Hand-over after the visit. The customer supplies bare carriers to builders of crop-spraying machines. It wants an electric multirotor lifting drone, and each builder hangs its own tank, pump and nozzles under it. Expect 120 a year at a middle price: it competes on price, but a cheap one that breaks in the season is no use to them.

What it must do:

- Lift 25 kg. The builders share one tank frame, held from below by four M5 screws on a rectangle 180 mm along the flight direction by 160 mm across. Frame and tank take up 200 mm along, 380 mm across and 400 mm down. The drone stands on the ground with them fitted.
- Hover for 11 minutes with that load, on packs the farms already charge: 51.8 V, 22 Ah, 206 by 91 by 142 mm, 5.8 kg each. How many is up to us. Packs are swapped in the field without tools.
- Come down under control, fully loaded, if any one motor stops.
- Weigh no more than 45 kg ready to fly without load, since two people lift it.
- Stay inside a 2.5 m square with its propellers turning, because it starts from a trailer deck. For the road it goes into a bay 1,100 by 950 mm and 900 mm high. One person makes it ready for either, without tools.
- Take a fully loaded landing at 1.5 m/s without lasting bends.
- Fly planned rows by satellite position, in dust, spray drift and light rain.

The builders do their own repairs, so anything bent in a bad landing has to come off with hand tools.

Processes and suppliers are open.

The designer's answer:

**Lift inside a 2.5 m square**

I start with a budget of 35 kg ready to fly. With 25 kg of load, that is 60 kg to hover.

The stopped-motor demand rules out four single rotors, because one corner would lose all its lift. Eight rotors on eight equal arms would answer it. In a 2.5 m square with 160 mm between tips, though, they can be only 620 mm across and sweep 2.4 m². Four arms with a rotor above and below each tip sweep 3.4 m² with 1,040 mm propellers. Ideal hover power goes with the inverse root of swept area, so the flat ring needs √(3.4/2.4) = 1.19 times as much, and it has twice as many arms to stow. I take the pairs, with their axes on a 1,200 mm square.

Each pair carries 60 × 9.81 / 4 = 147 N. I expect 320 to 375 N from a pair at 3,200 rpm, and 200 N from one rotor alone. Both are estimates for the thrust stand. I put hover at about 10 kW, or 1,250 W a rotor. At 85 percent efficiency and 2,200 rpm (230 rad/s) that is 4.6 N m, against a motor rated at 6. Torque rises with speed squared, to 9.8 N m at 3,200 rpm, only 2 percent inside the 10 N m peak and on estimates, so the stand must show whether that speed can be held or has to be capped. Full thrust is for short bursts. The bought motor drives the propeller directly. Its 80 rpm per volt gives 4,140 rpm unloaded, which leaves voltage to reach 3,200 under load.

Two packs hold 2 × 22 × 51.8 = 2,280 Wh. Using 80 percent of that at 10 kW gives 10.9 minutes. A third pack would last longer, but would use up most of the room under 45 kg.

**Arms that thrust holds shut**

The arms have to fold. If they folded upward, the hinge would be on top and the latch would carry the thrust: 375 N × 485 mm = 182 N m, over 64.5 mm from pin to hook, is 2.8 kN in every climb. Folding down puts the hinge 33 mm below the tube's axis. Thrust then presses the tops of the joint faces together and pulls on an 8 mm shoulder screw with 4 kN at most, or 40 MPa in double shear. The latch holds only the arm's weight: about 290 N on the ground, and about ten times that for an instant in a hard landing. A knurled screw wedges its hook down and clamps the joint with some 600 N, so it doesn't rattle. Friction washers give the hinge an estimated 12 N m. Over a quarter turn that is 19 J, no more than an arm brings when it is let fall, so the friction has to be measured and the spring washer changed if it is short.

The arms are 6061 tube, 40 by 2 mm. The stub is loaded most. Where it enters the fold it carries 375 N × 555 mm = 208 N m, or 105 MPa on the end turned to 39.7 mm, and the stress at the root clamp is about the same, against at least 240 MPa at yield. A 30 mm tube of the same wall would reach 195 MPa, but from the root its tip would rise 23 mm at full thrust, against 9 mm.

The blades fold too. At 3,200 rpm a 165 g blade, with its mass centre near 0.2 m, pulls with 3.7 kN. Its 8 mm pin is held on both sides, by a milled hub and a cap, so it sees 37 MPa in shear. Its bending between the two is higher, and has yet to be worked out.

Supply and signal wires run inside the tubes. Opening the fold lengthens their path by about π/2 × 33 = 52 mm. A loose helix in a braided sleeve gives 60 mm, and rounded nylon liners keep the loom off the metal.

**A body round two packs**

Two 7075 plates, 3 mm thick and 46 mm apart, take the arm roots in split clamps. At the clamp the arm's 239 N m becomes a couple of 4.9 kN in the planes of the plates. Carbon plates and tubes would be lighter. Aluminium takes threads and turned seats directly and suits a middle price, and I pay for it in mass.

The arms leave at 52 degrees to the flight direction. At 45 degrees an arm of the same length would put its outermost clamp bolt 189 mm from the centreline, outside a body whose half width is 161 mm.

The packs stand side by side through both plates in a folded sheet box 87 mm deep. Hung wholly under the body they would need 149 mm, and a 400 mm tank would clear the ground by 49 mm instead of 111. Each pack drops in by its loop through a well in the canopy, takes a hook-and-loop strap, and plugs into a keyed anti-spark socket. The tank frame screws to four M5 standoffs in the box's floor.

Each pack feeds a board under the deck, one in the nose and one in the tail, and link cables put the two in parallel. Each board serves four speed controllers. The controllers sit on the arms in open air, with short leads to their motors.

**Landing on springs**

The legs splay 20 degrees and are tied by cross braces, so a landing bends each leg most at its brace. A 20 by 2 mm tube in 7075 reaches about 500 MPa at 232 N m. It then stores M²L/6EI = 17 J over 627 mm, so four legs store 68 J. The target asks for ½ × 60 × 1.5² = 68 J. The skids bend as well, and I estimate 95 J in all. Legs in 6061 would spring back from only 5 J each.

A leg bent at its brace won't slide through a closed ring, so the brace and rung tees part into halves. One M4 screw joins them behind the leg, and one in the neck closes them on both tubes. A socket in halves grips only as well as that screw is tightened, so a 4 mm spring pin holds each end of a rung or brace. A hard landing pulls the brace with 1.7 kN. If the screw behind the leg took it all, it would see 1,700 / 8.8 = 193 MPa, less than half of what an A2-70 screw yields at.

**Making 120 a year**

Plates are routed. Clamps, folds, hubs and tees are milled, and spacers and posts turned, all with no more than jigs and fixtures. The canopy is vacuum-formed ASA, so its walls lean 4 to 5 degrees to leave the tool. Guides, fold liners and bulkheads are sintered nylon. Only the controller saddles, 960 a year, and the nose covers, 480, are injection moulded, with draft on their walls. Motors, controllers, blades, packs and electronics are bought, except for the distribution boards.

The landing gear and box go on the lower plate first, then the root clamps and walls, the deck, the stubs and the finished arms. The boards go in through hatches from below. Canopy, packs and propellers come last. To change a leg, two cross bolts come out and two brace tees are loosened; that side's skid, rung and legs then slide down together, and the leg comes out of its tees. If it is bent at its brace, the pins in its brace and rung tees are driven out first, and both tees are unscrewed into halves. An arm comes off at its fold, once its plugs are pulled through the hatch and its loom drawn out.

**Check against the brief**

- Lifting 25 kg: to be tested. 4 × 320 N is 2.2 times the take-off weight. The screw pattern is met: four M5 at 180 by 160 mm.
- Room for the tank: met, with 234 mm between the brace tees' sockets, 423 mm between those of the rung tees and 511 mm to the ground, for 200, 380 and 400 mm.
- Hover: missed on estimate, narrowly at 60 kg with 10.9 minutes. The aluminium structure may bring the empty machine to 39 kg, and at 64 kg I get only about 9.9 minutes. Question for the customer: will that do, or is a third pack worth it, which gives about 13 minutes but brings the empty machine to 44.8 kg, and with its larger bay past the limit of 45?
- One motor out: to be tested. 200 N stands against 147 N, or 157 N at 64 kg. Either takes the motor left at that corner past its rated 6 N m, so the drone must land soon.
- Mass: met on estimate, at 35 to 39 kg of 45.
- Flying size: met, at 1,200 + 1,040 = 2,240 mm each way, of 2,500.
- Road size: met, at about 910 by 790 by 737 mm, in 1,100 by 950 by 900.
- Folding and pack changes without tools: met, with thumb screws, levers, straps and plugs. One person raises an arm with about (19 + 12) / 0.485 = 64 N at its tip.
- Landing: to be tested with a full tank. At 64 kg the target takes 72 J, more than the legs store without the skids. A stop that hard loads the 2 mm box floor about tenfold, and I haven't proved that it stays flat. Its bending must be worked out before release, and the floor thickened if it yields; the latch hooks need the same sum at 2.9 kN.
- Weather: to be tested. The canopy's well is open, and so are the motors; bulkheads and guides keep most of what falls in away from the electronics.
- Planned rows: to be tested. The compass stands above an arm that carries supply current. Like poles lie across from each other so that their fields cancel. The antenna's edge is only 29 mm outside the blade tips.
- Repair with hand tools: to be tested. Frame, arms and landing gear are screwed, clamped or pinned, and the tees near a leg's brace come apart round a bend that wouldn't slide through them.
- Lasting a season: not shown. The arm tubes at their clamps and the fold and blade pins need a fatigue sum and an endurance run.
- Price: not costed. Parts, tooling and labour have to be priced for 120 a year.

Two more weak spots can hurt someone. The motor branches have no fuses, so a chafed wire can start a fire: each needs one at its board for at least 60 V DC, its current rating to be worked out from full thrust and the wire. There is no stop button either: the radio stops the motors, and pulling both battery plugs isolates the machine, but the plugs lie between the propellers. The pilot needs a separate hand-held stop that cuts the throttle signals without the flight controller; what its lost link does in flight has to be worked out.

The model that follows has neither the fuses nor the stop yet, and both hold up its release for any flight.

design.py (build123d, millimetres) builds the pieces and their assembly, and ends with product, the parts list, where each made piece names the folder of its shop programs. Its other words: bodies: what moves as one, the first standing still; joins: how the copies of a body hold; joints: a tree, each at 0 in the pose drawn; after: joints that move first; holds_by: the pair that keeps a setting, or hand, or load; stops: copies that meet at the end of a range; springs: their two ends; cables: drawn only; order: each copy with the way it comes from, and how far; show: about six seconds of the product at work; comes_out: pulls right out; in_place: wound, tied or threaded where it sits; carries: the load of its use; yearly: how many are made in a year; spec: the ratings, loads, sizes and flows of such a product; drives: what moves each axis; tools: tool points with their payload; balances: it walks, flies, swims or balances; tolerances: datums, sizes and fits that matter, by piece. Part 1 of 3:

FILE: design.py
"""Coaxial X8 lifting multirotor: four folding arms, eight rotors, two packs in a central bay. x is forward."""
import math

from build123d import *


# ---- Screw sizes: clearance hole, tap drill, pitch
CLEAR = {3: 3.4, 4: 4.5, 5: 5.5, 6: 6.6}
CORE = {3: 2.5, 4: 3.3, 6: 5.0}
PITCH = {3: 0.5, 4: 0.7, 5: 0.8, 6: 1.0}
LEAD_IN = 0.5
CLAMP_PLAY = 0.05  # a clamp's bore over its tube
SLIT = 1.5
DRAFT = 1

# ---- Layout
ROTOR_XY = 600
ARM_Z = 630
ARM_ANGLE = 52
CORNERS = {"front left": (1, 1), "rear left": (-1, 1), "rear right": (-1, -1), "front right": (1, -1)}
ROTOR_ANGLES = [135, 138, 45, 45, 150, 152, 47, 46]
SPINS = [-1, 1, 1, -1, -1, 1, 1, -1]  # 1 is counter-clockwise from above

# ---- Centre frame
PLATE_L, PLATE_W, PLATE_T, PLATE_CORNER, PLATE_R = 518, 322, 3, 51, 5
PLATE_GAP = 46
FLOOR_Z = ARM_Z - PLATE_GAP / 2  # top of the lower plate
BELLY_Z = FLOOR_Z - PLATE_T
DECK_Z = FLOOR_Z + PLATE_GAP + PLATE_T  # top of the deck
BAY_L, BAY_W, BAY_R = 214, 191, 5
GUIDE_L, GUIDE_T, GUIDE_PLAY, GUIDE_LEAD, GUIDE_EAR = 24, 1.8, 0.2, (0.5, 2), (16, 2)  # one lines each end of the bay
WALL_T, WALL_H, WALL_INSET = 2, 45.7, 5
SIDE_WALL_L, SIDE_TABS = 412, (-175, -60, 60, 175)
END_WALL_L, END_TABS = 206, (-65, 65)
TAB_L, TAB_H, TAB_PLAY, TAB_RELIEF, TAB_LEAD = 20, 2.8, 0.2, 2.4, 1
LATTICE_PITCH, LATTICE_H, LATTICE_W, LATTICE_DEEP = 50, 38, 3, 0.8
SPACER_X, SPACER_Y, SPACER_D, SPACER_TAP, SPACER_DRILL = 125, 66, 10, 9.5, 12
SIDE_SPACER_X, SIDE_SPACER_Y = 75, 109
SIDE_HOLE_X, SIDE_HOLE_Y, GROMMET_D, GROMMET_BORE = 238, 58, 20, 13
LEG_SLOT, KEY_WAYS, KEY_WAY_Y, KEY_WAY_W = (24, 21), ((93, 40), (152, 14)), 130, 20  # place and length of the ways to each leg's bolt and nut
HATCH_X, HATCH_L, HATCH_W, HATCH_R = 195, 104, 94, 4
COVER_L, COVER_W, COVER_T, COVER_SCREW, SIGHT_D = 120, 102, 2, (56, 35), 10

# ---- Canopy; heights from the deck
CANOPY_T, CANOPY_RIM, CANOPY_R, SEAL_D, SEAL_T, SEAL_SQUEEZE = 2.1, -4, 9, 12, 1, 0.2
# each facet: a point on it, the way it looks in plan, and its slope
CANOPY_FACETS = [((0, 168, -4), 90, 85), ((265, 0, -4), 0, 85), ((-265, 0, -4), 180, 85), ((265, 110, -4), 42.5, 85),
                 ((-265, 110, -4), 137.5, 85), ((0, 166, 22), 90, 33), ((263, 0, 20), 0, 15), ((-263, 0, 18), 180, 26),
                 ((263, 109, 20), 42.5, 19), ((-263, 109, 18), 137.5, 28), ((0, 0, 53), 0, 1.5)]
HAUNCH_FACETS = [((0, 167.7, -4), 90, 85), ((0, 165, 36), 90, 15), ((-62, 165, 36), 25, 35), ((-168, 165, 36), 137.5, 50),
                 ((0, 112, 0), 270, 90)]
WELL_WALLS = [((0, 98, 0), 90), ((143, 0, 0), 0), ((-164, 0, 0), 180), ((143, 62, 0), 42.5), ((-164, 50, 0), 137.5)]
WELL_DRAFT, WELL_R, WELL_LIP_R, WELL_FOOT_R = 4, 12, 6, 3
WELL_OPEN_L, WELL_OPEN_W = 218, 192
WINDOWS, WINDOW_L, WINDOW_W, WINDOW_R = ((144, 34), (-165, 42)), 24, 48, 6  # place and height of each
BULKHEAD_W, BULKHEAD_H, BULKHEAD_T, BULKHEAD_PLAY, SILL_T = 60, 44, 2.4, 0.3, 2  # shuts each window round its socket
NOTCH_AT, NOTCH_L, NOTCH_W, NOTCH_H = -16, 24, 7, 7  # way for the satellite lead

# ---- Battery box and packs
BOX_L, BOX_W, BOX_H, BOX_T, BOX_R = 232, 200, 87, 2, 2
BOX_FLANGE, BOX_GAP, BOX_RELIEF = 18, 0.5, 2
BOX_Z = BELLY_Z - BOX_H
LOAD_X, LOAD_Y, CLINCH_HOLE, CLINCH_L = 90, 80, 7.1, 8  # payload face: four M5 standoffs that reach below the straps
PAD_L, PAD_W, PAD_T, PAD_HOLE, LINER_T = 202, 184, 3, 11, 2
PACK_L, PACK_W, PACK_H, PACK_Y = 206, 91, 142, 47
PACK_HEAD, PACK_HEAD_X, PACK_HEAD_Y = (30, 26, 18), -75, 28
HANDLE_L, HANDLE_W, HANDLE_H, HANDLE_T = 96, 20, 24, 2  # carrying loop over the pack's centre of mass
PACK_SEAT = BOX_T + PAD_T + LINER_T
PACK_Z = BOX_Z + PACK_SEAT
STRAP_Y, STRAP_W, STRAP_T, STRAP_SLOT, STRAP_SLOT_R = 23, 25, 1.5, (4, 26), 0.5
STRAP_X = (PACK_L + STRAP_SLOT[0]) / 2

# ---- Arm; x runs outward, from the rotor axis
TUBE_D, TUBE_WALL = 40, 2
STUB_START, ROOT_X, ROOT_SPAN = -680, -638, 64
SPIGOT_D, SPIGOT_RUN_OUT = 39.7, 2  # the tubes' ends are turned to fit the folds
CLAMP_W, CLAMP_T, CLAMP_BOLT_Y, CLAMP_GAP = 60, 12, 25, 1
RAIL_Y, RAIL_T, RAIL_R, TOOTH_L, TOOTH_H, TOOTH_PLAY = 22.5, 4, 5.5, 16, 5, 0.1
FOLD_X, TUBE_END = -485, 36
GUARD_BORE, GUARD_L, GUARD_LIP, GUARD_PLAY = 32.5, 3.5, 1.5, 0.4  # bushes in the open tube ends
FOLD_L, FOLD_D, FOLD_FLATS, FOLD_SEAT, FOLD_WAY = 70, 47, 46, 10, 34
LINER_BORE, LINER_PLAY, LINER_R = 27, 0.2, 3  # rounded liners in the ways of the fold
FOLD_FLOOR, FOLD_CROWN_W, FOLD_FILLET = 24.5, 12, 5.5  # flats above and below the barrel
FACE_RELIEF, FACE_LAND_Z = 0.3, 12  # the joint faces touch only above this height, far from the hinge
BLOCK_L, BLOCK_W, EAR_TOP, EAR_R = 22, 30, 38.5, 6
HINGE_Z, LUG_R, LUG_CHAMFER, HEEL = -33, 7.5, 4.4, 13
TONGUE_W, FRICTION_WASHER, FORK_PLAY = 16, (15, 8.2, 0.5), 0.06  # a friction washer lies on each flank of the tongue
BOND_LINE = 0.1  # the washers are bedded in epoxy, which cures in a gauge that sets the width over both
FORK_GAP = TONGUE_W + 2 * (BOND_LINE + FRICTION_WASHER[2]) + FORK_PLAY
KEEL_START, KEEL_Z, KEEL_SCREWS, KEEL_SCREW_Z, SPOT_D = 40, -33.5, (49, 63), -28.5, 8.4
SAW_D, SAW_X, SAW_Z = 40, 44, -38  # where the slitting saw stops
PEG_X, PEG_HOLE = 32, 4.2  # M4 screws clock each tube by holes in its wall, and end flush with its bore
PIN_D, PIN_PLAY, PIN_HEAD_D, PIN_THREAD_L, PIN_NECK, PIN_TIP, WASHER_M6 = 8, 0.03, 13, 11, 4.6, 0.7, (12, 6.4, 1.6)  # as ISO 7379
FOLD_PIN_HEAD_H, FOLD_PIN_RELIEF = 5.5, 2.6
WASHER_M8, CONE_WASHER, CONE_WASHER_H = (16, 8.4, 1.6), (14, 6.4, 1.5), 1.7  # the conical one as pressed
BUSH_D, BUSH_L = 10, 12
LATCH_X, LATCH_Z, LATCH_PIN_D, LATCH_PLAY, LATCH_SWING = 15, 31.5, 6, 0.2, 12
LEVER_W, LEVER_SLOT, LEVER_TOP, LEVER_TAIL, LEVER_TAIL_T, HOOK_DEEP, HOOK_NOSE = 16, 16.4, 11.5, 72, 3.5, 3.5, 10
HOOK_WEDGE, HOOK_ROOM, HEEL_ROOM = 8, 2.5, 0.9  # the hook's face leans, and has room to sink as it draws the joint shut
LOCK_X, LOCK_L, LOCK_HEAD, LOCK_KNURL, LOCK_TURNS = 14, 20, (16, 3.5), 45, 5  # M4 thumb screw, from the lever's pivot
SPRING_X, SPRING_D, SPRING_WIRE, SPRING_COILS, SPRING_FREE, SPRING_SEAT_D, SPRING_SEAT = 45, 8, 0.8, 6, 21, 9, 2
LATCH_DROP = LATCH_Z - FOLD_FLOOR
# the lever's tail meets the end of the barrel when it has swung through LATCH_SWING
TAIL_Z = (FOLD_L - LATCH_X) * math.sin(math.radians(LATCH_SWING)) - LATCH_DROP * math.cos(math.radians(LATCH_SWING))
SPRING_FITTED = LATCH_DROP + TAIL_Z + 2 * SPRING_SEAT
STUB_L = FOLD_X - FOLD_SEAT - STUB_START
ARM_TUBE_L = TUBE_END - FOLD_X - FOLD_SEAT

# ---- Arm tip
MOUNT_L, MOUNT_W, MOUNT_H, MOUNT_LEG, MOUNT_T, MOUNT_CORNER = 94, 60, 52, 45, 4, 5
MOUNT_VENTS, VENT_D = ((0, 18), (-15, 34), (15, 34)), 8
PHASE_SLOT_X, PHASE_SLOT, SHAFT_HOLE = -35, (14, 26), 20
TIP_X, TIP_W, TIP_SHOULDER, TIP_BOTTOM, TIP_LUG_W, TIP_TOP, TIP_SCREW_Z = 29, 52.3, 22, 23, 20, 32.5, 27.5
SKIM_W, SKIM_Z = TIP_W + 0.1, 25  # the channel is milled to size where it takes the clamps
SIDE_SCREW_Z, SIDE_TAP, SIDE_DRILL = 16, 7.3, 9
NOSE_L, NOSE_T, NOSE_R, NOSE_LAND, NOSE_CHAMFER, NOSE_SCREW, INSERT_D, INSERT_L = 13, 2.5, 3.2, 4, 16, (41, 38), 4, 4
NOSE_X, NOSE_TAB, NOSE_TAB_L, NOSE_TAB_Y = MOUNT_L / 2 + 0.3, (4, 9), 11, 23.8
ESC_X, ESC_L, ESC_W, ESC_H, ESC_Z, ESC_R = -113, 108, 44, 23, 25, 5
SADDLE_L, SADDLE_W, SADDLE_H, SADDLE_T, SADDLE_CELLS = 80, 32, 11, 2, 4
TIE_XS, TIE_W, TIE_T = (-148, -88), 4.8, 1.3
TIP_HOLES = [ARM_TUBE_L - TUBE_END + x for x in (-TIP_X, TIP_X)]  # for the clamps' screws, from the tube's inner end
ROOT_PEG_X = ROOT_X - ROOT_SPAN / 2
ROOT_HOLE = FOLD_X - FOLD_SEAT - ROOT_PEG_X  # for the root screw, from the stub's outer end
WRAP_X, WRAP_W, WRAP_T, WRAP_PITCH, WRAP_HALF_TURNS = -185, 20, 1.2, 1.3, 13  # the blade strap, as it is wound on the tube for flight

# ---- Motor 9520; z from its mounting face
MOTOR_D, MOTOR_H, BASE_D, BASE_T, RING_Z, RING_H = 104, 44, 92, 7, 9, 26
STATOR_D, STATOR_H, SLOTS, POLES, AIR_GAP, YOKE_T = 95, 20, 36, 42, 0.5, 1.6
HOUSING_D, SHAFT_D, BEARING_D, BEARING_W, BEARING_ZS = 34, 12, 28, 8, (4, 26)  # 6001 bearings
BASE_BOLT, SEAT_D, SEAT_BOLT, PILOT_H = 16, 42, 11, 4  # bolts stand on the corners of squares

# ---- Propeller, 41 inch
HUB_W, HUB_T, CAP_T, PIVOT_R, ROOT_T, NECK_L, WASHER_D, WASHER_T, PIVOT_HOLE = 34, 5, 4, 35, 12, 20, 24, 1, 8.05
HUB_H = HUB_T + ROOT_T + 2 * WASHER_T
PIN_SHANK, PIN_HEAD_H, PIN_FLATS, PIN_RELIEF = HUB_H + CAP_T - 0.5, 3.5, 10, 2
BLADE_Z = MOUNT_H + MOTOR_H + HUB_T + WASHER_T + ROOT_T / 2
# radius, leading edge ahead of the pivot line, chord, thickness, blade angle
BLADE_ROWS = [(52, 15, 30, 10, 0), (64, 17, 35, 10, 5), (80, 22, 50, 9.5, 14), (105, 29, 69, 9, 19), (140, 34, 76, 8, 18),
              (200, 35, 71, 7, 14.5), (280, 33, 59, 5.5, 11), (380, 31, 47, 4, 8), (450, 30, 39, 3.2, 7), (490, 23, 29, 2.6, 6.5),
              (520, 3, 10, 1.4, 6)]
# a folded blade's neck meets the corner of the hub's centre block
BLADE_SWING = 180 - 2 * math.degrees(math.atan2(HUB_W / 2, PIVOT_R - HUB_W / 2))

# ---- Landing gear; distances run up the leg from the skid's axis
SKID_Y, SKID_D, SKID_L, SPLAY = 352, 22, 604, 20
GEAR_WALL, RUNG_WALL, BRACE_PIN_D, BRACE_PIN_AT = 2, 1.5, 4, 12
LEG_X, LEG_D, LEG_TOP, LEG_BOLT, RUNG_AT, RUNG_D, BRACE_L = 129, 20, 666, 648, 375, 18, 384
TEE_WALL, TEE_NECK, TEE_SCREW, TEE_SOCKET, TEE_EAR = 3, 11, 5, 24, 10  # neck and screw from the skin of the tube that passes through
SLEEVE_D, SLEEVE_L, SLEEVE_END, SLEEVE_HOLE, SLEEVE_GRIP, SLEEVE_GROOVES, GROOVE_W, GROOVE_DEEP = 36, 66, 6, 16, 1, (22, 44), 5, 2.5
SOCKET_W, SOCKET_IN, SOCKET_OUT, SOCKET_R, SOCKET_PLAY = 26, 31, 15, 3, 0.2
SOCKET_SCREW_X, SOCKET_LOW_Y, SOCKET_TOP_Y, SOCKET_TAP, SOCKET_DRILL = 7, -24, 8, 8.3, 11
SKID_Z = SLEEVE_D / 2
SIN, COS = math.sin(math.radians(SPLAY)), math.cos(math.radians(SPLAY))
SOCKET_AT = (FLOOR_Z - SKID_Z) / COS
SOCKET_Y = SKID_Y - SOCKET_AT * SIN
LEG_FOOT = SKID_D / 2 + TEE_NECK
LEG_L = LEG_TOP - LEG_FOOT
RUNG_L = 2 * (LEG_X - LEG_D / 2 - TEE_NECK)
BRACE_Y = BRACE_L / 2 + LEG_D / 2 + TEE_NECK
BRACE_Z = SKID_Z + (SKID_Y - BRACE_Y) * COS / SIN

# ---- Electrics
BOARD_X, BOARD_L, BOARD_W, BOARD_T, BOARD_R, STANDOFF_H, STANDOFF_AF = 208, 76, 92, 2, 3, 15, 5.5
BOARD_HOLE, BOARD_HOLES = 3.2, [(x, y) for x in (-4, 33) for y in (-41, 41)]
XT90_X, XT90_YS, XT90_PITCH, XT90_HOLE = -13.5, (33.75, 11.25, -11.25, -33.75), 10.9, 3.8  # Amass XT90PW
XT90_W, XT90_H, XT90_BACK, XT90_MOUTH, XT90_NOSE, XT90_PLUG_L = 20.8, 10.3, 2.5, 24.6, 11, 22
XT90_LUGS, XT90_LUG_HOLE = (-9.4, 9.45), (1.4, 0.6)  # the two tags that hold its housing
POST_X, POST_Y, POST_D, POST_L, POST_SPIGOT, POST_HOLE, POST_TAP, POST_DRILL = 12, 14, 14, 28, (8, 3), 8.2, 13, 15.5
FEED_LUG, LINK_LUG, PALM_T, LOCK_WASHER = (12, 30, 7.5, 5.5, 11), (11, 26, 6.8, 4.8, 9), 2, (9.9, 6.1, 1.6)  # palm, length, barrel, its bore and length
FEED_TOE, LINK_WAYS = 10, (-75, -35)  # the ways that the lugs point
SIGNAL_PLUGS, THROTTLE_PLUG, OUTLET_PLUG = [(4, 38), (12, 38), (12, -38), (4, -38)], (22.5, 38), (22.5, -39)
LAMP_X, LAMP_Y = 12, -25
BOARD_Z = DECK_Z - PLATE_T - STANDOFF_H  # the boards hang under the deck, with their parts toward the hatches
BOARD_FACE = BOARD_Z - BOARD_T
INLET, INLET_SCREW, CONTACT_Y, CONTACT_Z, CONTACT_D, CONTACT_L = (22, 32, 29), (-4, 11), 7, 20, 8, 11
PLUG, PLUG_NOSE, PLUG_NOSE_L, PLUG_PLAY, PLUG_GRIP = (32, 28, 17), 11.4, 14, 0.2, 0.04
CONTROLLER, CONTROLLER_AT, DAMPER_T = (72, 40, 18), (0, 134), 3
POWER_MODULE, POWER_MODULES_AT = (46, 36, 14), [(88, 134), (-88, 134)]
BUS_HUB, BUS_HUB_AT = (50, 38, 14), (88, -136)
RADIO, RADIO_AT = (74, 38, 20), (-10, -136)
WHIP_X, WHIP_Y, WHIP_L, WHIP_D, WHIP_HOLE = 235, 82, 85, 8, 6.4
MAST_X, MAST_D, MAST_BORE, MAST_Z, MAST_L, FOOT_W, FOOT_TOP = -572, 8, 6, 36, 63, 13, 48
FOOT_WALL, FOOT_LUG, FOOT_SCREW_Z, LEAD_Z, LEAD_WAY = 3, (16, 32), -27, 25, (5, 10)
PUCK_D, PUCK_H, PUCK_SEAT = 46, 12, 4

UP = (Align.CENTER, Align.CENTER, Align.MIN)
DOWN = (Align.CENTER, Align.CENTER, Align.MAX)
FROM_X = (Align.MIN, Align.CENTER)
TO_Y, TO_X, FLIP = Rot(-90, 0, 0), Rot(0, 90, 0), Rot(180, 0, 0)  # turn +z to +y, +x and -z

# ---- Places
ARMS = [Pos(sx * ROTOR_XY, sy * ROTOR_XY, ARM_Z) * Rot(0, 0, sy * (90 - sx * (90 - ARM_ANGLE))) for sx, sy in CORNERS.values()]
ENDS = [Location(), Rot(0, 0, 180)]
DECKS = [arm * level for arm in ARMS for level in (Location(), FLIP)]  # upper and lower side of each arm tip
MOTORS = [deck * Pos(0, 0, MOUNT_H) for deck in DECKS]
BELLS = [Pos(motor.position) * Rot(0, 0, angle) * (FLIP if j % 2 else Location()) for j, (motor, angle) in enumerate(zip(MOTORS, ROTOR_ANGLES))]
HUBS = [bell * Pos(0, 0, MOTOR_H) for bell in BELLS]
BLADES = [Pos((deck * Pos(0, 0, BLADE_Z)).position) * Rot(0, 0, angle + half) * Pos(PIVOT_R, 0, 0)
          for deck, angle in zip(DECKS, ROTOR_ANGLES) for half in (0, 180)]
TONGUES = [arm * Pos(FOLD_X, 0, 0) for arm in ARMS]
FORKS = [tongue * Rot(0, 0, 180) for tongue in TONGUES]
PEGS = [half * side * Pos(PEG_X, FOLD_FLATS / 2, 0) * TO_Y for half in FORKS + TONGUES for side in (Location(), FLIP)]
TIP_PEGS = [arm * Pos(x, 0, -TIP_BOTTOM) * FLIP for arm in ARMS for x in (-TIP_X, TIP_X)]
NOSE_HOLES = [arm * Pos(NOSE_SCREW[0], 0, z * NOSE_SCREW[1]) * Rot(-90 * y, 0, 0) for arm in ARMS for y, z in CORNERS.values()]
PIVOTS = [hub * Pos(x, 0, 0) for hub in HUBS for x in (PIVOT_R, -PIVOT_R)]
SIDES = [end * Pos(0, SKID_Y, SKID_Z) * Rot(SPLAY, 0, 0) for end in ENDS]
LEGS = [side * Pos(x, 0, 0) for side in SIDES for x in (LEG_X, -LEG_X)]
SOCKETS = [end * Pos(x, SOCKET_Y, FLOOR_Z) for end in ENDS for x in (LEG_X, -LEG_X)]
SKID_TEES = [leg * Rot(0, -90, 0) for leg in LEGS]
RUNG_TEES = [side * turn * Pos(-LEG_X, 0, RUNG_AT) for side in SIDES for turn in ENDS[::-1]]
BRACE_TEES = [end * Pos(x, BRACE_Y, BRACE_Z) * Rot(0, 0, -90) for end in ENDS for x in (LEG_X, -LEG_X)]
BOARDS = [end * Pos(BOARD_X, 0, BOARD_Z) * FLIP for end in ENDS]
XT90S = [board * Pos(XT90_X, y, BOARD_T) for board in BOARDS for y in XT90_YS]
POSTS = [end * Pos(BOARD_X + POST_X, y, BOARD_Z) for end in ENDS for y in (-POST_Y, POST_Y)]  # plus, then minus of each board
FEED_LUGS = [post * Pos(0, 0, POST_L) * Rot(0, 0, 180 + way * FEED_TOE) for post, way in zip(POSTS, (-1, 1, -1, 1))]
LINK_LUGS = [post * Pos(0, 0, POST_L + PALM_T) * Rot(0, 0, way) for post, way in zip(POSTS, (*LINK_WAYS, *[-a for a in LINK_WAYS[::-1]]))]
BULKHEADS = [end * Pos(abs(x), 0, DECK_Z) for end, (x, _) in zip(ENDS, WINDOWS)]
INLETS = [place * Pos(0, 0, SILL_T) for place in BULKHEADS]
PACKS = [end * Pos(0, PACK_Y, PACK_Z) for end in ENDS]
MAST = ARMS[1] * Pos(MAST_X, 0, 0)


def four(x, y):
    """The corners of a centred rectangle."""
    return [(sx * x, sy * y) for sx, sy in CORNERS.values()]


def tee_rear(lean):
    """Where a screw behind the leg joins the halves of a tee."""
    return Rot(0, lean, 0) * Pos(-LEG_D / 2 - TEE_SCREW, 0, (LEG_D / 2 + TEE_NECK) * math.sin(math.radians(lean)))


def socket_screws(y):
    return [tuple((socket * Pos(x, y, 0)).position)[:2] for socket in SOCKETS for x in (-SOCKET_SCREW_X, SOCKET_SCREW_X)]


ROOT_BOLTS = [tuple((arm * Pos(ROOT_X + x, y, 0)).position)[:2] for arm in ARMS for x, y in four(ROOT_SPAN / 2, CLAMP_BOLT_Y)]
ROOT_SCREWS = [tuple((arm * Pos(ROOT_PEG_X, 0, 0)).position)[:2] for arm in ARMS]
INLET_SCREWS = [tuple((place * Pos(INLET_SCREW[0], y * INLET_SCREW[1], 0)).position)[:2] for place in INLETS for y in (1, -1)]
POST_HOLES = [tuple(post.position)[:2] for post in POSTS]
TEE_REARS = [place * tee_rear(lean) for places, lean in ((RUNG_TEES, 0), (BRACE_TEES, SPLAY)) for place in places]
COVER_SCREWS = [(end * HATCH_X + x, y) for end in (1, -1) for x, y in four(*COVER_SCREW)]
END_SPACERS, SIDE_SPACERS = four(SPACER_X, SPACER_Y), four(SIDE_SPACER_X, SIDE_SPACER_Y)
SPACERS = END_SPACERS + SIDE_SPACERS
STANDOFFS = [tuple((board * Pos(x, y, 0)).position)[:2] for board in BOARDS for x, y in BOARD_HOLES]
WALL_SLOTS = ([(x, s * (PLATE_W / 2 - WALL_INSET), 0) for s in (1, -1) for x in SIDE_TABS]
              + [(s * (PLATE_L / 2 - WALL_INSET), y, 90) for s in (1, -1) for y in END_TABS])


def blind_thread(size, thread, drill):
    """What a tapped blind hole takes away, down from z = 0."""
    with BuildPart(mode=Mode.PRIVATE) as hole:
        Cylinder(size / 2, thread, align=DOWN)
        Cylinder(CORE[size] / 2, drill, align=DOWN)
    return hole.part


def rims(part, radius):
    return part.edges().filter_by(GeomType.CIRCLE).filter_by(lambda e: abs(e.radius - radius) < 0.001)


def near(shapes, spots, reach=0.3):
    return [s for s in shapes if any((s.center() - Vector(p)).length < reach for p in spots)]


# ================================================================ centre frame
def plate_outline():
    """Outline, battery bay and the holes that both plates share."""
    with BuildSketch(mode=Mode.PRIVATE) as outline:
        Rectangle(PLATE_L, PLATE_W)
        chamfer(outline.vertices(), PLATE_CORNER)
        fillet(outline.vertices(), PLATE_R)
        RectangleRounded(BAY_L, BAY_W, BAY_R, mode=Mode.SUBTRACT)
        with Locations(*ROOT_BOLTS):
            Circle(CLEAR[5] / 2, mode=Mode.SUBTRACT)
        with Locations(*SPACERS):
            Circle(CLEAR[4] / 2, mode=Mode.SUBTRACT)
        with Locations(*[Pos(x, y) * Rot(0, 0, turn) for x, y, turn in WALL_SLOTS]):
            SlotCenterToCenter(TAB_L + TAB_PLAY, WALL_T + TAB_PLAY, mode=Mode.SUBTRACT)
    return outline.sketch


def make_lower_plate():
    """Has a hatch under each board. The ways to the legs' bolts also drain it."""
    with BuildPart() as plate:
        extrude(plate_outline(), PLATE_T)
        with BuildSketch():
            with Locations(*four(LEG_X, SOCKET_Y + PLATE_T / 2 * SIN / COS)):
                SlotOverall(*LEG_SLOT, rotation=90)
            for x, length in KEY_WAYS:
                with Locations(*four(x, KEY_WAY_Y)):
                    RectangleRounded(length, KEY_WAY_W, HATCH_R)
            with Locations((HATCH_X, 0), (-HATCH_X, 0)):
                RectangleRounded(HATCH_L, HATCH_W, HATCH_R)
        extrude(amount=PLATE_T, mode=Mode.SUBTRACT)
        with Locations(*socket_screws(SOCKET_LOW_Y), *ROOT_SCREWS):
            Hole(CLEAR[4] / 2)
        with Locations(*COVER_SCREWS):
            Hole(3 / 2)
        with Locations((WHIP_X, WHIP_Y), (WHIP_X, -WHIP_Y)):
            Hole(WHIP_HOLE / 2)
    return plate.part


def make_hatch_cover():
    """The board's lamp shows through the large hole, which also drains and vents."""
    with BuildPart() as cover:
        with BuildSketch():
            RectangleRounded(COVER_L, COVER_W, PLATE_R)
            with Locations(*four(*COVER_SCREW)):
                Circle(CLEAR[3] / 2, mode=Mode.SUBTRACT)
            with Locations((BOARD_X + LAMP_X - HATCH_X, -LAMP_Y)):
                Circle(SIGHT_D / 2, mode=Mode.SUBTRACT)
        extrude(amount=COVER_T)
    return cover.part


def make_deck():
    with BuildPart() as deck:
        extrude(plate_outline(), PLATE_T)
        with Locations(*socket_screws(SOCKET_TOP_Y)):
            Hole(CLEAR[4] / 2)
        with Locations(*INLET_SCREWS, *STANDOFFS):
            Hole(CLEAR[3] / 2)
        with Locations(*POST_HOLES, *four(SIDE_HOLE_X, SIDE_HOLE_Y)):
            Hole(GROMMET_D / 2)
    return deck.part


def wall_panel(length, tabs):
    """A wall with tabs for both plates and a lattice sunk into its outer face."""
    with BuildPart() as wall:
        with BuildSketch() as outline:
            Rectangle(length, WALL_H)
            with Locations(*[(x, 0) for x in tabs]):
                Rectangle(TAB_L, WALL_H + 2 * TAB_H)
                with GridLocations(TAB_L + TAB_RELIEF, WALL_H, 2, 2):
                    Circle(TAB_RELIEF / 2, mode=Mode.SUBTRACT)
            chamfer(outline.vertices().group_by(Axis.Y)[0] + outline.vertices().group_by(Axis.Y)[-1], TAB_LEAD)
        extrude(amount=WALL_T)
        with BuildSketch(Plane.XY.offset(WALL_T)):
            with GridLocations(LATTICE_PITCH, 0, length // LATTICE_PITCH, 1):
                for way in (1, -1):
                    SlotCenterPoint((0, 0), (LATTICE_PITCH / 2, way * LATTICE_H / 2), LATTICE_W)
        extrude(amount=-LATTICE_DEEP, mode=Mode.SUBTRACT)
    return wall.part


def make_side_wall():
    return wall_panel(SIDE_WALL_L, SIDE_TABS)


def make_end_wall():
    return wall_panel(END_WALL_L, END_TABS)


def make_frame_spacer():
    with BuildPart() as spacer:
        Cylinder(SPACER_D / 2, PLATE_GAP, align=UP)
        chamfer(spacer.edges().filter_by(GeomType.CIRCLE), LEAD_IN)
        hole = blind_thread(4, SPACER_TAP, SPACER_DRILL)
        with Locations(Pos(0, 0, PLATE_GAP), FLIP):
            add(hole, mode=Mode.SUBTRACT)
    return spacer.part


def make_root_clamp():
    """Half of a split clamp: two saddles and two rails. The tube runs along x, and the plate lies at +z.

    The tooth of each half sits in the notch of the other, so that the pair passes the arm's moment into the planes of the plates.
    """
    seat, free = (TUBE_D + CLAMP_PLAY) / 2, ROOT_SPAN - CLAMP_T
    with BuildPart() as clamp:
        with BuildSketch(Plane.XY.offset(CLAMP_GAP / 2)):
            Rectangle(ROOT_SPAN + CLAMP_T, CLAMP_W)
            with GridLocations(0, 2 * RAIL_Y, 1, 3):
                RectangleRounded(free, 2 * RAIL_Y - RAIL_T, RAIL_R, mode=Mode.SUBTRACT)
        extrude(amount=(PLATE_GAP - CLAMP_GAP) / 2)
        with Locations((0, RAIL_Y, CLAMP_GAP / 2)):
            Box(TOOTH_L, RAIL_T, TOOTH_H + CLAMP_GAP, align=DOWN)
        with Locations((0, -RAIL_Y, CLAMP_GAP / 2)):
            Box(TOOTH_L + TOOTH_PLAY, RAIL_T, TOOTH_H + CLAMP_GAP, align=UP, mode=Mode.SUBTRACT)
        with Locations(TO_X):
            Hole(seat)
        chamfer([rims(clamp, seat).sort_by(Axis.X)[k] for k in (0, -1)], LEAD_IN)
        with Locations(*four(ROOT_SPAN / 2, CLAMP_BOLT_Y)):
            Hole(CLEAR[5] / 2)
        with Locations((ROOT_PEG_X - ROOT_X, 0, 0)):
            Hole(4 / 2)
    return clamp.part


def make_bay_guide():
    """Gives the ends of both packs a smooth shaft past the plates' edges. Its ears slip over two spacers; z = 0 is the lower plate's top."""
    length, width, r = BAY_L - 2 * GUIDE_PLAY, BAY_W - 2 * GUIDE_PLAY, BAY_R - GUIDE_PLAY
    shaft = (width - 3 * GUIDE_T) / 2
    with BuildPart() as guide:
        with BuildSketch(Plane.XY.offset(-PLATE_T)):
            RectangleRounded(length, width, r)
        extrude(amount=PLATE_GAP + 2 * PLATE_T)
        with BuildSketch(Plane.XY, Plane.XY.offset(WALL_H - GUIDE_EAR[1])):
            for y in (SPACER_Y, -SPACER_Y):
                SlotCenterPoint((length / 2, y), (SPACER_X, y), GUIDE_EAR[0])
                with Locations((SPACER_X, y)):
                    Circle(SPACER_D / 2 + GUIDE_PLAY, mode=Mode.SUBTRACT)
        extrude(amount=GUIDE_EAR[1])
        with BuildSketch():
            with GridLocations(0, shaft + GUIDE_T, 1, 2):
                RectangleRounded(length - 2 * GUIDE_T, shaft, r - GUIDE_T)
        extrude(amount=2 * PLATE_GAP, both=True, mode=Mode.SUBTRACT)
        top = guide.faces().sort_by(Axis.Z)[-1]
        chamfer([edge for mouth in top.inner_wires() for edge in mouth.edges()], *GUIDE_LEAD, reference=top)
        split(bisect_by=Plane.YZ.offset(BAY_L / 2 - GUIDE_L), keep=Keep.TOP)
    return guide.part


def facet_plane(point, look, slope, inset):
    look, slope = math.radians(look), math.radians(slope)
    normal = Vector(math.sin(slope) * math.cos(look), math.sin(slope) * math.sin(look), math.cos(slope))
    return Plane(Vector(point) - normal * inset, z_dir=normal)


def both_sides(facets):
    return [*facets, *[((x, -y, z), -look, *rest) for (x, y, z), look, *rest in facets if look % 180]]


def faceted(facets, inset, bottom):
    """A block cut back inside its facets and grown out to them again, which rounds every crease."""
    with BuildPart(mode=Mode.PRIVATE) as block:
        with Locations((0, 0, bottom - CANOPY_R)):
            Box(2 * PLATE_L, 2 * PLATE_W, 120, align=UP)
        for facet in facets:
            split(bisect_by=facet_plane(*facet, CANOPY_R), keep=Keep.BOTTOM)
        offset(amount=CANOPY_R - inset, kind=Kind.ARC)
        split(bisect_by=Plane.XY.offset(bottom), keep=Keep.TOP)
    return block.part


def canopy_body(inset=0.0, bottom=CANOPY_RIM):
    """All that lies under the canopy's outer face, or under a face that far inside it."""
    with BuildPart(mode=Mode.PRIVATE) as well:
        with Locations((0, 0, CANOPY_T - inset)):
            Box(PLATE_L, PLATE_W, 100, align=UP)
        for point, look in both_sides(WELL_WALLS):
            split(bisect_by=facet_plane(point, look, 90 + WELL_DRAFT, -inset), keep=Keep.BOTTOM)
        fillet([e for e in well.edges() if abs(e.tangent_at().Z) > 0.5], WELL_R + inset)
        fillet(well.edges().group_by(Axis.Z)[0], WELL_FOOT_R + inset)
    crown = faceted(both_sides(CANOPY_FACETS), inset, bottom)
    haunch = faceted(HAUNCH_FACETS, inset, bottom)
    with BuildPart(mode=Mode.PRIVATE) as body:
        add(crown)
        add(well.part, mode=Mode.SUBTRACT)
        top = max(body.faces(), key=lambda f: (len(f.inner_wires()), f.center().Z))
        fillet(top.inner_wires()[0].edges(), WELL_LIP_R - inset)
        add(haunch)
        mirror(haunch, Plane.XZ)
    return body.part


def make_canopy():
    outside, inside = canopy_body(), canopy_body(CANOPY_T, CANOPY_RIM - 1)
    with BuildPart() as canopy:
        add(outside)
        add(inside, mode=Mode.SUBTRACT)
        with BuildSketch():
            RectangleRounded(WELL_OPEN_L, WELL_OPEN_W, WINDOW_R)
        extrude(amount=WELL_R, both=True, mode=Mode.SUBTRACT)
        for x, high in WINDOWS:
            with BuildSketch(Plane.XY.offset(high)):
                with Locations((x, 0)):
                    RectangleRounded(WINDOW_L, WINDOW_W, WINDOW_R)
            extrude(amount=CANOPY_RIM - high, mode=Mode.SUBTRACT)
        with BuildSketch(Plane(Pos(0, 0, NOTCH_H - ARM_Z) * MAST)):
            with Locations((NOTCH_AT, 0)):
                SlotOverall(NOTCH_L, NOTCH_W)
        extrude(amount=-2 * NOTCH_H, mode=Mode.SUBTRACT)
        with Locations(*[(x, y, CANOPY_T) for x, y in END_SPACERS]):
            Hole(CLEAR[5] / 2, 2 * CANOPY_T)
    return canopy.part


def make_window_bulkhead():
    """Its sill fills the notch in the well's floor and carries the socket; its wall leans with the well's, just behind the window."""
    front = WELL_WALLS[1][0][0] - WINDOWS[0][0] + CANOPY_T + BULKHEAD_PLAY
    lean = BULKHEAD_H * math.tan(math.radians(WELL_DRAFT))
    with BuildPart() as bulkhead:
        with BuildSketch(Plane.XZ):
            Polygon((front, 0), (front + BULKHEAD_T, 0), (front + BULKHEAD_T + lean, BULKHEAD_H), (front + lean, BULKHEAD_H), align=None)
        extrude(amount=BULKHEAD_W / 2, both=True)
        extrude(Plane.YZ * inlet_section(BULKHEAD_PLAY).moved(Pos(0, SILL_T)), INLET[0], both=True, mode=Mode.SUBTRACT)
        with BuildSketch():
            RectangleRounded(WINDOW_L - 2 * BULKHEAD_PLAY, WINDOW_W - 2 * BULKHEAD_PLAY, WINDOW_R - BULKHEAD_PLAY)
        extrude(amount=SILL_T)
        with Locations(*[(INLET_SCREW[0], y * INLET_SCREW[1]) for y in (1, -1)]):
            Hole(CLEAR[3] / 2)
    return bulkhead.part


def make_battery_box():
    """Folded tray; the end walls stand between the side walls, and all four turn out into flanges."""
    bend = BOX_R + BOX_T
    flat_l, flat_w, end_w = BOX_L - 2 * bend, BOX_W - 2 * bend, BOX_W - 2 * (BOX_T + BOX_GAP)
    with BuildPart() as box:
        with BuildSketch(Plane.XZ):
            with BuildLine():
                x, top = (BOX_L - BOX_T) / 2, BOX_H - BOX_T / 2
                FilletPolyline((-BOX_L / 2 - BOX_FLANGE, top), (-x, top), (-x, BOX_T / 2), (x, BOX_T / 2), (x, top),
                               (BOX_L / 2 + BOX_FLANGE, top), radius=BOX_R + BOX_T / 2)
            trace(line_width=BOX_T)
        extrude(amount=end_w / 2, both=True)
        with Locations(*[(0, s * (flat_w + bend) / 2, 0) for s in (1, -1)]):
            Box(2 * BOX_L, bend, bend + BOX_RELIEF, align=UP, mode=Mode.SUBTRACT)
        with BuildSketch(Plane.YZ):
            with BuildLine():
                y = (BOX_W - BOX_T) / 2
                FilletPolyline((-BOX_W / 2 - BOX_FLANGE, top), (-y, top), (-y, BOX_T / 2), (y, BOX_T / 2), (y, top),
                               (BOX_W / 2 + BOX_FLANGE, top), radius=BOX_R + BOX_T / 2)
            trace(line_width=BOX_T)
        extrude(amount=flat_l / 2, both=True)
        with Locations(*SPACERS):
            Hole(CLEAR[5] / 2)
        with Locations(*four(LOAD_X, LOAD_Y)):
            Hole(CLINCH_HOLE / 2)
        with BuildSketch():
            with Locations(*four(STRAP_X, STRAP_Y)):
                RectangleRounded(*STRAP_SLOT, STRAP_SLOT_R)
        extrude(amount=BOX_T, mode=Mode.SUBTRACT)
    return box.part


def make_battery_pad():
    with BuildPart() as pad:
        with BuildSketch():
            RectangleRounded(PAD_L, PAD_W, BAY_R)
            with Locations(*four(LOAD_X, LOAD_Y)):
                Circle(PAD_HOLE / 2, mode=Mode.SUBTRACT)
        extrude(amount=PAD_T)
    return pad.part


def make_pack_liner():
    """Lies on the pad, and keeps the payload's screws from the packs."""
    with BuildPart() as liner:
        with BuildSketch():
            RectangleRounded(PAD_L, PAD_W, BAY_R)
        extrude(amount=LINER_T)
    return liner.part


# ================================================================ tubes
def tube(diameter, wall, length, crosses=(), cross_d=None):
    """Along z from 0, with cross holes along x."""
    with BuildPart() as part:
        with BuildSketch():
            Circle(diameter / 2)
            Circle(diameter / 2 - wall, mode=Mode.SUBTRACT)
        extrude(amount=length)
        if crosses:
            with Locations(*[Pos(0, 0, z) * TO_X for z in crosses]):
                Hole(cross_d / 2)
    return part.part


def fold_tube(length):
    """Its end at z = 0 is turned to fit a fold's socket."""
    bore, r, seat = TUBE_D / 2 - TUBE_WALL, SPIGOT_D / 2, FOLD_L - FOLD_SEAT + LEAD_IN
    with BuildPart(mode=Mode.PRIVATE) as part:
        with BuildSketch(Plane.XZ):
            Polygon((bore, 0), (r - LEAD_IN, 0), (r, LEAD_IN), (r, seat), (TUBE_D / 2, seat + SPIGOT_RUN_OUT), (TUBE_D / 2, length), (bore, length), align=None)
        revolve(axis=Axis.Z)
        with Locations(Pos(0, 0, PEG_X - FOLD_SEAT) * TO_X):
            Hole(PEG_HOLE / 2)
    return part.part


def make_arm_stub():
    length = fold_tube(STUB_L)
    with BuildPart() as stub:
        add(length)
        with Locations(Pos(0, 0, ROOT_HOLE) * TO_Y):
            Hole(PEG_HOLE / 2)
    return stub.part


def make_arm_tube():
    length = fold_tube(ARM_TUBE_L)
    with BuildPart() as arm:
        add(length)
        with Locations(*[Pos(0, 0, z) * TO_Y for z in TIP_HOLES]):
            Cylinder(PEG_HOLE / 2, TUBE_D, align=DOWN, mode=Mode.SUBTRACT)
    return arm.part


def make_loom_bush():
    """Keeps the wires off the edge of a tube, which ends at z = 0."""
    with BuildPart() as bush:
        Cylinder(TUBE_D / 2, GUARD_LIP, align=UP)
        Cylinder((TUBE_D - GUARD_PLAY) / 2 - TUBE_WALL, GUARD_L, align=DOWN)
        Hole(GUARD_BORE / 2)
        fillet(rims(bush, GUARD_BORE / 2).sort_by(Axis.Z)[-1], GUARD_LIP)
        chamfer(bush.edges().group_by(Axis.Z)[0], LEAD_IN / 2)
        chamfer(rims(bush, TUBE_D / 2).sort_by(Axis.Z)[-1], CLAMP_GAP)
    return bush.part


def make_fold_liner():
    """Keeps the loom off the metal of a fold's way. Its lip lies on the socket's floor, z = 0, and its rounded mouth just under the joint face."""
    with BuildPart() as liner:
        Cylinder((FOLD_WAY - LINER_PLAY) / 2, FOLD_SEAT - LEAD_IN, align=DOWN)
        Cylinder((TUBE_D - GUARD_PLAY) / 2 - TUBE_WALL, GUARD_LIP, align=UP)
        Hole(LINER_BORE / 2)
        fillet(rims(liner, LINER_BORE / 2), LINER_R)
    return liner.part


def make_leg():
    return tube(LEG_D, GEAR_WALL, LEG_L, [LEG_BOLT - LEG_FOOT], CLEAR[4])


def make_skid():
    return tube(SKID_D, GEAR_WALL, SKID_L)


def make_rung():
    return tube(RUNG_D, RUNG_WALL, RUNG_L, [BRACE_PIN_AT, RUNG_L - BRACE_PIN_AT], BRACE_PIN_D)


def make_cross_brace():
    """Pinned at both ends, since a hard landing pulls it with 1.7 kN."""
    return tube(RUNG_D, RUNG_WALL, BRACE_L, [BRACE_PIN_AT, BRACE_L - BRACE_PIN_AT], BRACE_PIN_D)


def make_mast():
    return tube(MAST_D, (MAST_D - MAST_BORE) / 2, MAST_L)


# ================================================================ arm fold
def barrel_section(width, top, bottom):
    """The barrel seen from its end, with a rib of that width running through it from bottom to top."""
    r = FOLD_D / 2
    crown = math.atan2(FOLD_FLOOR, FOLD_CROWN_W / 2) - math.acos(r / math.hypot(FOLD_FLOOR, FOLD_CROWN_W / 2))
    with BuildSketch(mode=Mode.PRIVATE) as section:
        Circle(r)
        if top <= FOLD_FLOOR:
            y, z = r * math.cos(crown), r * math.sin(crown)
            Polygon((y, z), (FOLD_CROWN_W / 2, FOLD_FLOOR), (-FOLD_CROWN_W / 2, FOLD_FLOOR), (-y, z), align=None)
        with Locations((0, (top + bottom) / 2)):
            Rectangle(width, top - bottom)
        z = math.sqrt(r ** 2 - width ** 2 / 4)
        fillet(near(section.vertices(), four(width / 2, z), 0.01), FOLD_FILLET)
        Rectangle(FOLD_FLATS, 4 * r, mode=Mode.INTERSECT)
    return section.sketch


def fold_half(heel):
    """What fork and tongue share. The joint face lies at x = 0, and the tube comes in from +x."""
    low = HINGE_Z - (HEEL if heel else LUG_R)
    collar, barrel = barrel_section(BLOCK_W, EAR_TOP, -FOLD_FLOOR), barrel_section(TONGUE_W, 0, KEEL_Z)
    with BuildPart(mode=Mode.PRIVATE) as half:
        extrude(Plane.YZ * collar, BLOCK_L, dir=(1, 0, 0))
        fillet(half.edges().filter_by(Axis.Y).group_by(Axis.Z)[-1], EAR_R)
        extrude(Plane.YZ.offset(BLOCK_L) * barrel, FOLD_L - BLOCK_L, dir=(1, 0, 0))
        with BuildSketch(Plane.XZ) as notch:
            with Locations((0, -FOLD_FLOOR)):
                Rectangle(KEEL_START, 20, align=(Align.MIN, Align.MAX))
            fillet(near(notch.vertices(), [(KEEL_START, -FOLD_FLOOR)]), FOLD_FILLET)
        extrude(amount=BLOCK_W, both=True, mode=Mode.SUBTRACT)
        with BuildSketch(Plane.XZ) as lug:
            front = HINGE_Z + FOLD_FLOOR if heel else -LUG_R
            chin = [(-LUG_R, HINGE_Z), (front, HINGE_Z - 4)] if heel else []
            Polygon((0, -FOLD_FLOOR), (0, HINGE_Z + LUG_R), (LUG_CHAMFER - LUG_R, HINGE_Z + LUG_R), (-LUG_R, HINGE_Z + LUG_R - LUG_CHAMFER),
                    *chin, (front, low), (LUG_R, low), (BLOCK_L, KEEL_SCREW_Z), (BLOCK_L, -FOLD_FLOOR), align=None)
            fillet(near(lug.vertices(), [(front, low)]), 1 if heel else LUG_R)
            fillet(near(lug.vertices(), [(LUG_R, low)]), 8)
        extrude(amount=(TONGUE_W if heel else BLOCK_W) / 2, both=True)
        with Locations((0, 0, FOLD_FLOOR)):
            Box(2 * BLOCK_L, LEVER_SLOT, EAR_TOP, align=UP, mode=Mode.SUBTRACT)
        with Locations(Pos(FOLD_L, 0, 0) * TO_X):
            CounterBoreHole(FOLD_WAY / 2, (SPIGOT_D + CLAMP_PLAY) / 2, FOLD_L - FOLD_SEAT)
        chamfer(rims(half, (SPIGOT_D + CLAMP_PLAY) / 2).sort_by(Axis.X)[-1], LEAD_IN)
        chamfer(rims(half, FOLD_WAY / 2).sort_by(Axis.X)[0], 2 * LEAD_IN)
        with Locations(Pos(LATCH_X, 0, LATCH_Z) * TO_Y):
            Hole(LATCH_PIN_D / 2)
        with Locations(Pos(PEG_X, 0, 0) * TO_Y):
            Hole(4 / 2)
        with Locations(*[Pos(x, 0, KEEL_SCREW_Z) * TO_Y for x in KEEL_SCREWS]):
            Hole(4 / 2)
            Cylinder(CLEAR[4] / 2, TONGUE_W, align=UP, mode=Mode.SUBTRACT)
            with Locations((0, 0, TONGUE_W / 2)):
                Cylinder(SPOT_D / 2, TONGUE_W, align=UP, mode=Mode.SUBTRACT)
        with BuildSketch(Plane.XZ):
            SlotCenterPoint((FOLD_L, SAW_Z), (SAW_X, SAW_Z), SAW_D)
        extrude(amount=SLIT / 2, both=True, mode=Mode.SUBTRACT)
    return half.part


def make_fold_fork():
    blank = fold_half(heel=False)
    with BuildPart() as fork:
        add(blank)
        with Locations((0, 0, -FOLD_FLOOR)):
            Box(2 * BLOCK_L, FORK_GAP, EAR_TOP, align=DOWN, mode=Mode.SUBTRACT)
        with Locations(Pos(0, 0, HINGE_Z) * TO_Y):
            Hole(PIN_D / 2)
        chamfer(rims(fork, PIN_D / 2).sort_by(Axis.Y)[-1], LEAD_IN)
    return fork.part


def make_fold_tongue():
    blank = fold_half(heel=True)
    with BuildPart() as tongue:
        add(blank)
        with Locations(Pos(0, 0, HINGE_Z) * TO_Y):
            Hole(BUSH_D / 2)
        chamfer(rims(tongue, BUSH_D / 2).sort_by(Axis.Y)[-1], LEAD_IN)
        with Locations((SPRING_X, 0, FOLD_FLOOR)):
            Hole(SPRING_SEAT_D / 2, SPRING_SEAT)
        with Locations((0, 0, FACE_LAND_Z)):
            Box(2 * FACE_RELIEF, FOLD_D, FACE_LAND_Z - HINGE_Z - LUG_R, align=DOWN, mode=Mode.SUBTRACT)
    return tongue.part


def hook_face(y):
    """The point of the hook's face at that height; the face touches the catch pin."""
    lean = math.radians(HOOK_WEDGE)
    return (y * math.tan(lean) - 2 * LATCH_X - LATCH_PIN_D / 2 / math.cos(lean), y)


def make_latch_lever():
    """Pivot at the origin, along z. The hook lies at -x, behind a ramp; the thumb presses the tail down.

    The lock screw bears on the tongue: it wedges the hook down on the catch pin, which clamps the joint faces with some 600 N, and it blocks the tail.
    """
    tip, root = hook_face(-HOOK_DEEP), hook_face(LATCH_PIN_D / 2 + HOOK_ROOM)
    nose, back, heel = tip[0] - HOOK_NOSE, tip[0] + 11, HEEL_ROOM - LATCH_DROP  # the heel stops the lever when the arm is folded
    with BuildPart() as lever:
        with BuildSketch() as side:
            Polygon((nose, LEVER_TOP), (nose, 5.5), (tip[0] - 2, -HOOK_DEEP), tip, root, (back, root[1]), (back, -2), (-13, heel), (-7, heel), (6, -5.5), (18, TAIL_Z),
                    (LEVER_TAIL, TAIL_Z), (LEVER_TAIL, TAIL_Z + LEVER_TAIL_T), (0, LEVER_TOP), align=None)
            fillet(near(side.vertices(), [root, (back, root[1]), (nose, LEVER_TOP)]), 3)
            fillet(near(side.vertices(), [(6, -5.5), (18, TAIL_Z)]), 8)
            fillet(near(side.vertices(), [(LEVER_TAIL, TAIL_Z + LEVER_TAIL_T)]), 2)
        extrude(amount=LEVER_W / 2, both=True, dir=(0, 0, 1))
        Hole((LATCH_PIN_D + LATCH_PLAY) / 2)
        with Locations(Pos(SPRING_X - LATCH_X, TAIL_Z, 0) * Rot(90, 0, 0)):
            Hole(SPRING_SEAT_D / 2, SPRING_SEAT)
        with Locations(Pos(LOCK_X, 0, 0) * TO_Y):
            Hole(4 / 2)
    return lever.part


def make_latch_spring():
    return tube(SPRING_D, SPRING_WIRE, SPRING_FITTED)


# ================================================================ arm tip
def make_tip_clamp():
    """Slit block that carries both motor mounts; the tube runs along z, and the lug stands at +y."""
    with BuildPart() as clamp:
        with BuildSketch() as outline:
            with Locations((0, (TIP_SHOULDER - TIP_BOTTOM) / 2)):
                Rectangle(TIP_W, TIP_SHOULDER + TIP_BOTTOM)
            Rectangle(TIP_LUG_W, TIP_TOP, align=(Align.CENTER, Align.MIN))
            Circle((TUBE_D + CLAMP_PLAY) / 2, mode=Mode.SUBTRACT)
        extrude(amount=CLAMP_T / 2, both=True)
        chamfer(rims(clamp, (TUBE_D + CLAMP_PLAY) / 2), LEAD_IN)
        hole = blind_thread(4, SIDE_TAP, SIDE_DRILL)
        with Locations(*[Pos(x, y, 0) * Rot(0, math.copysign(90, x), 0) for x, y in four(TIP_W / 2, SIDE_SCREW_Z)]):
            add(hole, mode=Mode.SUBTRACT)
        with Locations(Pos(0, TIP_SCREW_Z, 0) * TO_X):
            Hole(4 / 2)
            Cylinder(CLEAR[4] / 2, TIP_LUG_W, align=UP, mode=Mode.SUBTRACT)
        with Locations(TO_Y):
            Cylinder(4 / 2, TIP_BOTTOM, align=DOWN, mode=Mode.SUBTRACT)
        Box(SLIT, TIP_TOP, CLAMP_T, align=(Align.CENTER, Align.MIN, Align.CENTER), mode=Mode.SUBTRACT)
    return clamp.part

def make_motor_mount():
    """A length of channel; the arm's axis is x, and the motor stands on the web."""
    edge = MOUNT_H - MOUNT_LEG
    with BuildPart() as mount:
        with BuildSketch(Plane.YZ):
            with Locations((0, edge)):
                Rectangle(MOUNT_W, MOUNT_LEG, align=(Align.CENTER, Align.MIN))
                Rectangle(MOUNT_W - 2 * MOUNT_T, MOUNT_LEG - MOUNT_T, align=(Align.CENTER, Align.MIN), mode=Mode.SUBTRACT)
                Rectangle(SKIM_W, SKIM_Z - edge, align=(Align.CENTER, Align.MIN), mode=Mode.SUBTRACT)
        extrude(amount=MOUNT_L / 2, both=True)
        chamfer(mount.edges().filter_by(Axis.Y).group_by(Axis.Z)[0], MOUNT_CORNER)
        with BuildSketch(Plane.XY.offset(MOUNT_H)):
            Circle(SHAFT_HOLE / 2)
            with Locations(*four(BASE_BOLT, BASE_BOLT)):
                Circle(CLEAR[5] / 2)
            with Locations((PHASE_SLOT_X, 0)):
                RectangleRounded(*PHASE_SLOT, 5)
        extrude(amount=-MOUNT_T, mode=Mode.SUBTRACT)
        with BuildSketch(Plane.XZ):
            with Locations((-TIP_X, SIDE_SCREW_Z), (TIP_X, SIDE_SCREW_Z)):
                Circle(CLEAR[4] / 2)
            with Locations(*MOUNT_VENTS):
                Circle(VENT_D / 2)
            with Locations(NOSE_SCREW):
                Circle(CLEAR[3] / 2)
        extrude(amount=MOUNT_W, both=True, mode=Mode.SUBTRACT)
    return mount.part


def nose_body(inset=0.0):
    """All that lies under the nose cover's outer face, or under a face that far inside it."""
    with BuildPart(mode=Mode.PRIVATE) as body:
        with BuildSketch(Plane.XZ.shift_origin((NOSE_X, 0, 0))) as side:
            land = MOUNT_H - NOSE_LAND * math.tan(math.radians(DRAFT))
            upper = [(NOSE_L, MOUNT_H - NOSE_CHAMFER), (NOSE_LAND, land), (-NOSE_LAND, 2 * MOUNT_H - land)]
            Polygon(*[(x, -z) for x, z in upper[::-1]], *upper, align=None)
            fillet(side.vertices().group_by(Axis.X)[-1], 20)
            fillet(near(side.vertices(), [(NOSE_LAND, land), (NOSE_LAND, -land)]), 2 * NOSE_T)
            if inset:
                offset(amount=-inset)
        extrude(amount=MOUNT_W / 2, both=True)
        for y in (1, -1):
            split(bisect_by=facet_plane((NOSE_X, y * MOUNT_W / 2, 0), y * (90 - DRAFT), 90, inset), keep=Keep.BOTTOM)
        split(bisect_by=Plane.YZ.offset(NOSE_X), keep=Keep.TOP)
        fillet([e for e in body.edges() if abs(e.center().Y) > MOUNT_W / 4 and e.center().X > NOSE_X + 0.1], NOSE_R - inset)
    return body.part


def nose_moulding():
    """Closes both channels over the wires' turn; four tongues reach in behind the cheeks."""
    outside, inside = nose_body(), nose_body(NOSE_T)
    with BuildPart(mode=Mode.PRIVATE) as room:
        with Locations((NOSE_X, 0, 0)):
            Box(NOSE_TAB_L, MOUNT_W, 2 * MOUNT_H, align=(Align.MAX, Align.CENTER, Align.CENTER))
        add(inside)
    with BuildPart(mode=Mode.PRIVATE) as tongues:
        with BuildSketch(Plane.YZ.offset(NOSE_X - NOSE_TAB_L)):
            with Locations(*four(NOSE_TAB_Y, NOSE_SCREW[1])):
                Rectangle(*NOSE_TAB)
        extrude(amount=NOSE_TAB_L + NOSE_L, taper=-DRAFT / 2)
        add(room.part, mode=Mode.INTERSECT)
    with BuildPart(mode=Mode.PRIVATE) as cover:
        add(outside)
        add(inside, mode=Mode.SUBTRACT)
        add(tongues.part)
    return cover.part


def make_nose_cover():
    moulding = nose_moulding()
    with BuildPart() as cover:
        add(moulding)
        with Locations(*[Pos(NOSE_SCREW[0], 0, z) * TO_Y for z in (NOSE_SCREW[1], -NOSE_SCREW[1])]):
            Hole(INSERT_D / 2)
    return cover.part


def saddle_body():
    """The saddle before it is cored out."""
    with BuildPart(mode=Mode.PRIVATE) as body:
        with BuildSketch(Plane.XY.offset(ESC_Z)):
            RectangleRounded(SADDLE_L, SADDLE_W, 3)
        extrude(amount=-SADDLE_H, taper=DRAFT)
        with Locations(TO_X):
            Hole(TUBE_D / 2 + 0.05)
    return body.part


def make_controller_saddle():
    """Lies on the tube, whose axis is x; its rim and ribs give the speed controller a flat seat."""
    body, pitch = saddle_body(), (SADDLE_L - SADDLE_T - 0.5) / SADDLE_CELLS
    with BuildPart(mode=Mode.PRIVATE) as cells:
        with BuildSketch(Plane.XY.offset(ESC_Z)):
            with GridLocations(pitch, 0, SADDLE_CELLS, 1):
                RectangleRounded(pitch - SADDLE_T + 0.5, SADDLE_W - 2 * SADDLE_T, 1.5)
        extrude(amount=SADDLE_T - SADDLE_H, taper=DRAFT)
        with Locations(TO_X):
            Hole(TUBE_D / 2 + SADDLE_T)
        fillet([e for e in cells.edges() if e.bounding_box().max.Z < ESC_Z - 1], 0.6)
    with BuildPart() as saddle:
        add(body)
        add(cells.part, mode=Mode.SUBTRACT)
    return saddle.part


def hub_outline():
    with BuildSketch(mode=Mode.PRIVATE) as outline:
        SlotCenterToCenter(2 * PIVOT_R, HUB_W)
        Circle((SHAFT_D + CLAMP_PLAY) / 2, mode=Mode.SUBTRACT)
        with Locations(*four(SEAT_BOLT, SEAT_BOLT)):
            Circle(CLEAR[4] / 2, mode=Mode.SUBTRACT)
        with Locations((PIVOT_R, 0), (-PIVOT_R, 0)):
            Circle(PIVOT_HOLE / 2, mode=Mode.SUBTRACT)
    return outline.sketch


def make_propeller_hub():
    with BuildPart() as hub:
        extrude(hub_outline(), HUB_H)
        with Locations(*[(s * HUB_W / 2 + s * PIVOT_R, 0, HUB_T) for s in (1, -1)]):
            Box(2 * PIVOT_R, 2 * HUB_W, HUB_H, align=UP, mode=Mode.SUBTRACT)
        chamfer(rims(hub, (SHAFT_D + CLAMP_PLAY) / 2).sort_by(Axis.Z)[0], LEAD_IN)
    return hub.part


def make_hub_cap():
    with BuildPart() as cap:
        extrude(hub_outline(), CAP_T)
    return cap.part


def shoulder_pin(shank, head, relief):
    """Its head bears on z = 0; shank, neck and M6 thread point to -z."""
    r = (PIN_D - PIN_PLAY) / 2
    with BuildPart(mode=Mode.PRIVATE) as pin:
        Cylinder(PIN_HEAD_D / 2, head, align=UP)
        Cylinder(r, shank, align=DOWN)
        Cylinder(PIN_NECK / 2, shank + relief, align=DOWN)
        with Locations((0, 0, -shank - relief)):
            Cylinder(6 / 2, PIN_THREAD_L - relief, align=DOWN)
        chamfer([rims(pin, r).sort_by(Axis.Z)[0], rims(pin, PIN_HEAD_D / 2).sort_by(Axis.Z)[-1]], LEAD_IN)
        chamfer(pin.edges().sort_by(Axis.Z)[0], PIN_TIP)
    return pin.part


def make_blade_pin():
    """The low head lies between hub and motor. The shank ends just inside the cap, so that the nut sets the blade's friction."""
    turned = shoulder_pin(PIN_SHANK, PIN_HEAD_H, PIN_RELIEF)
    with BuildPart() as pin:
        add(turned)
        with GridLocations(0, PIN_FLATS + PIN_HEAD_D, 1, 2):
            Box(PIN_HEAD_D, PIN_HEAD_D, PIN_HEAD_H, align=UP, mode=Mode.SUBTRACT)
    return pin.part
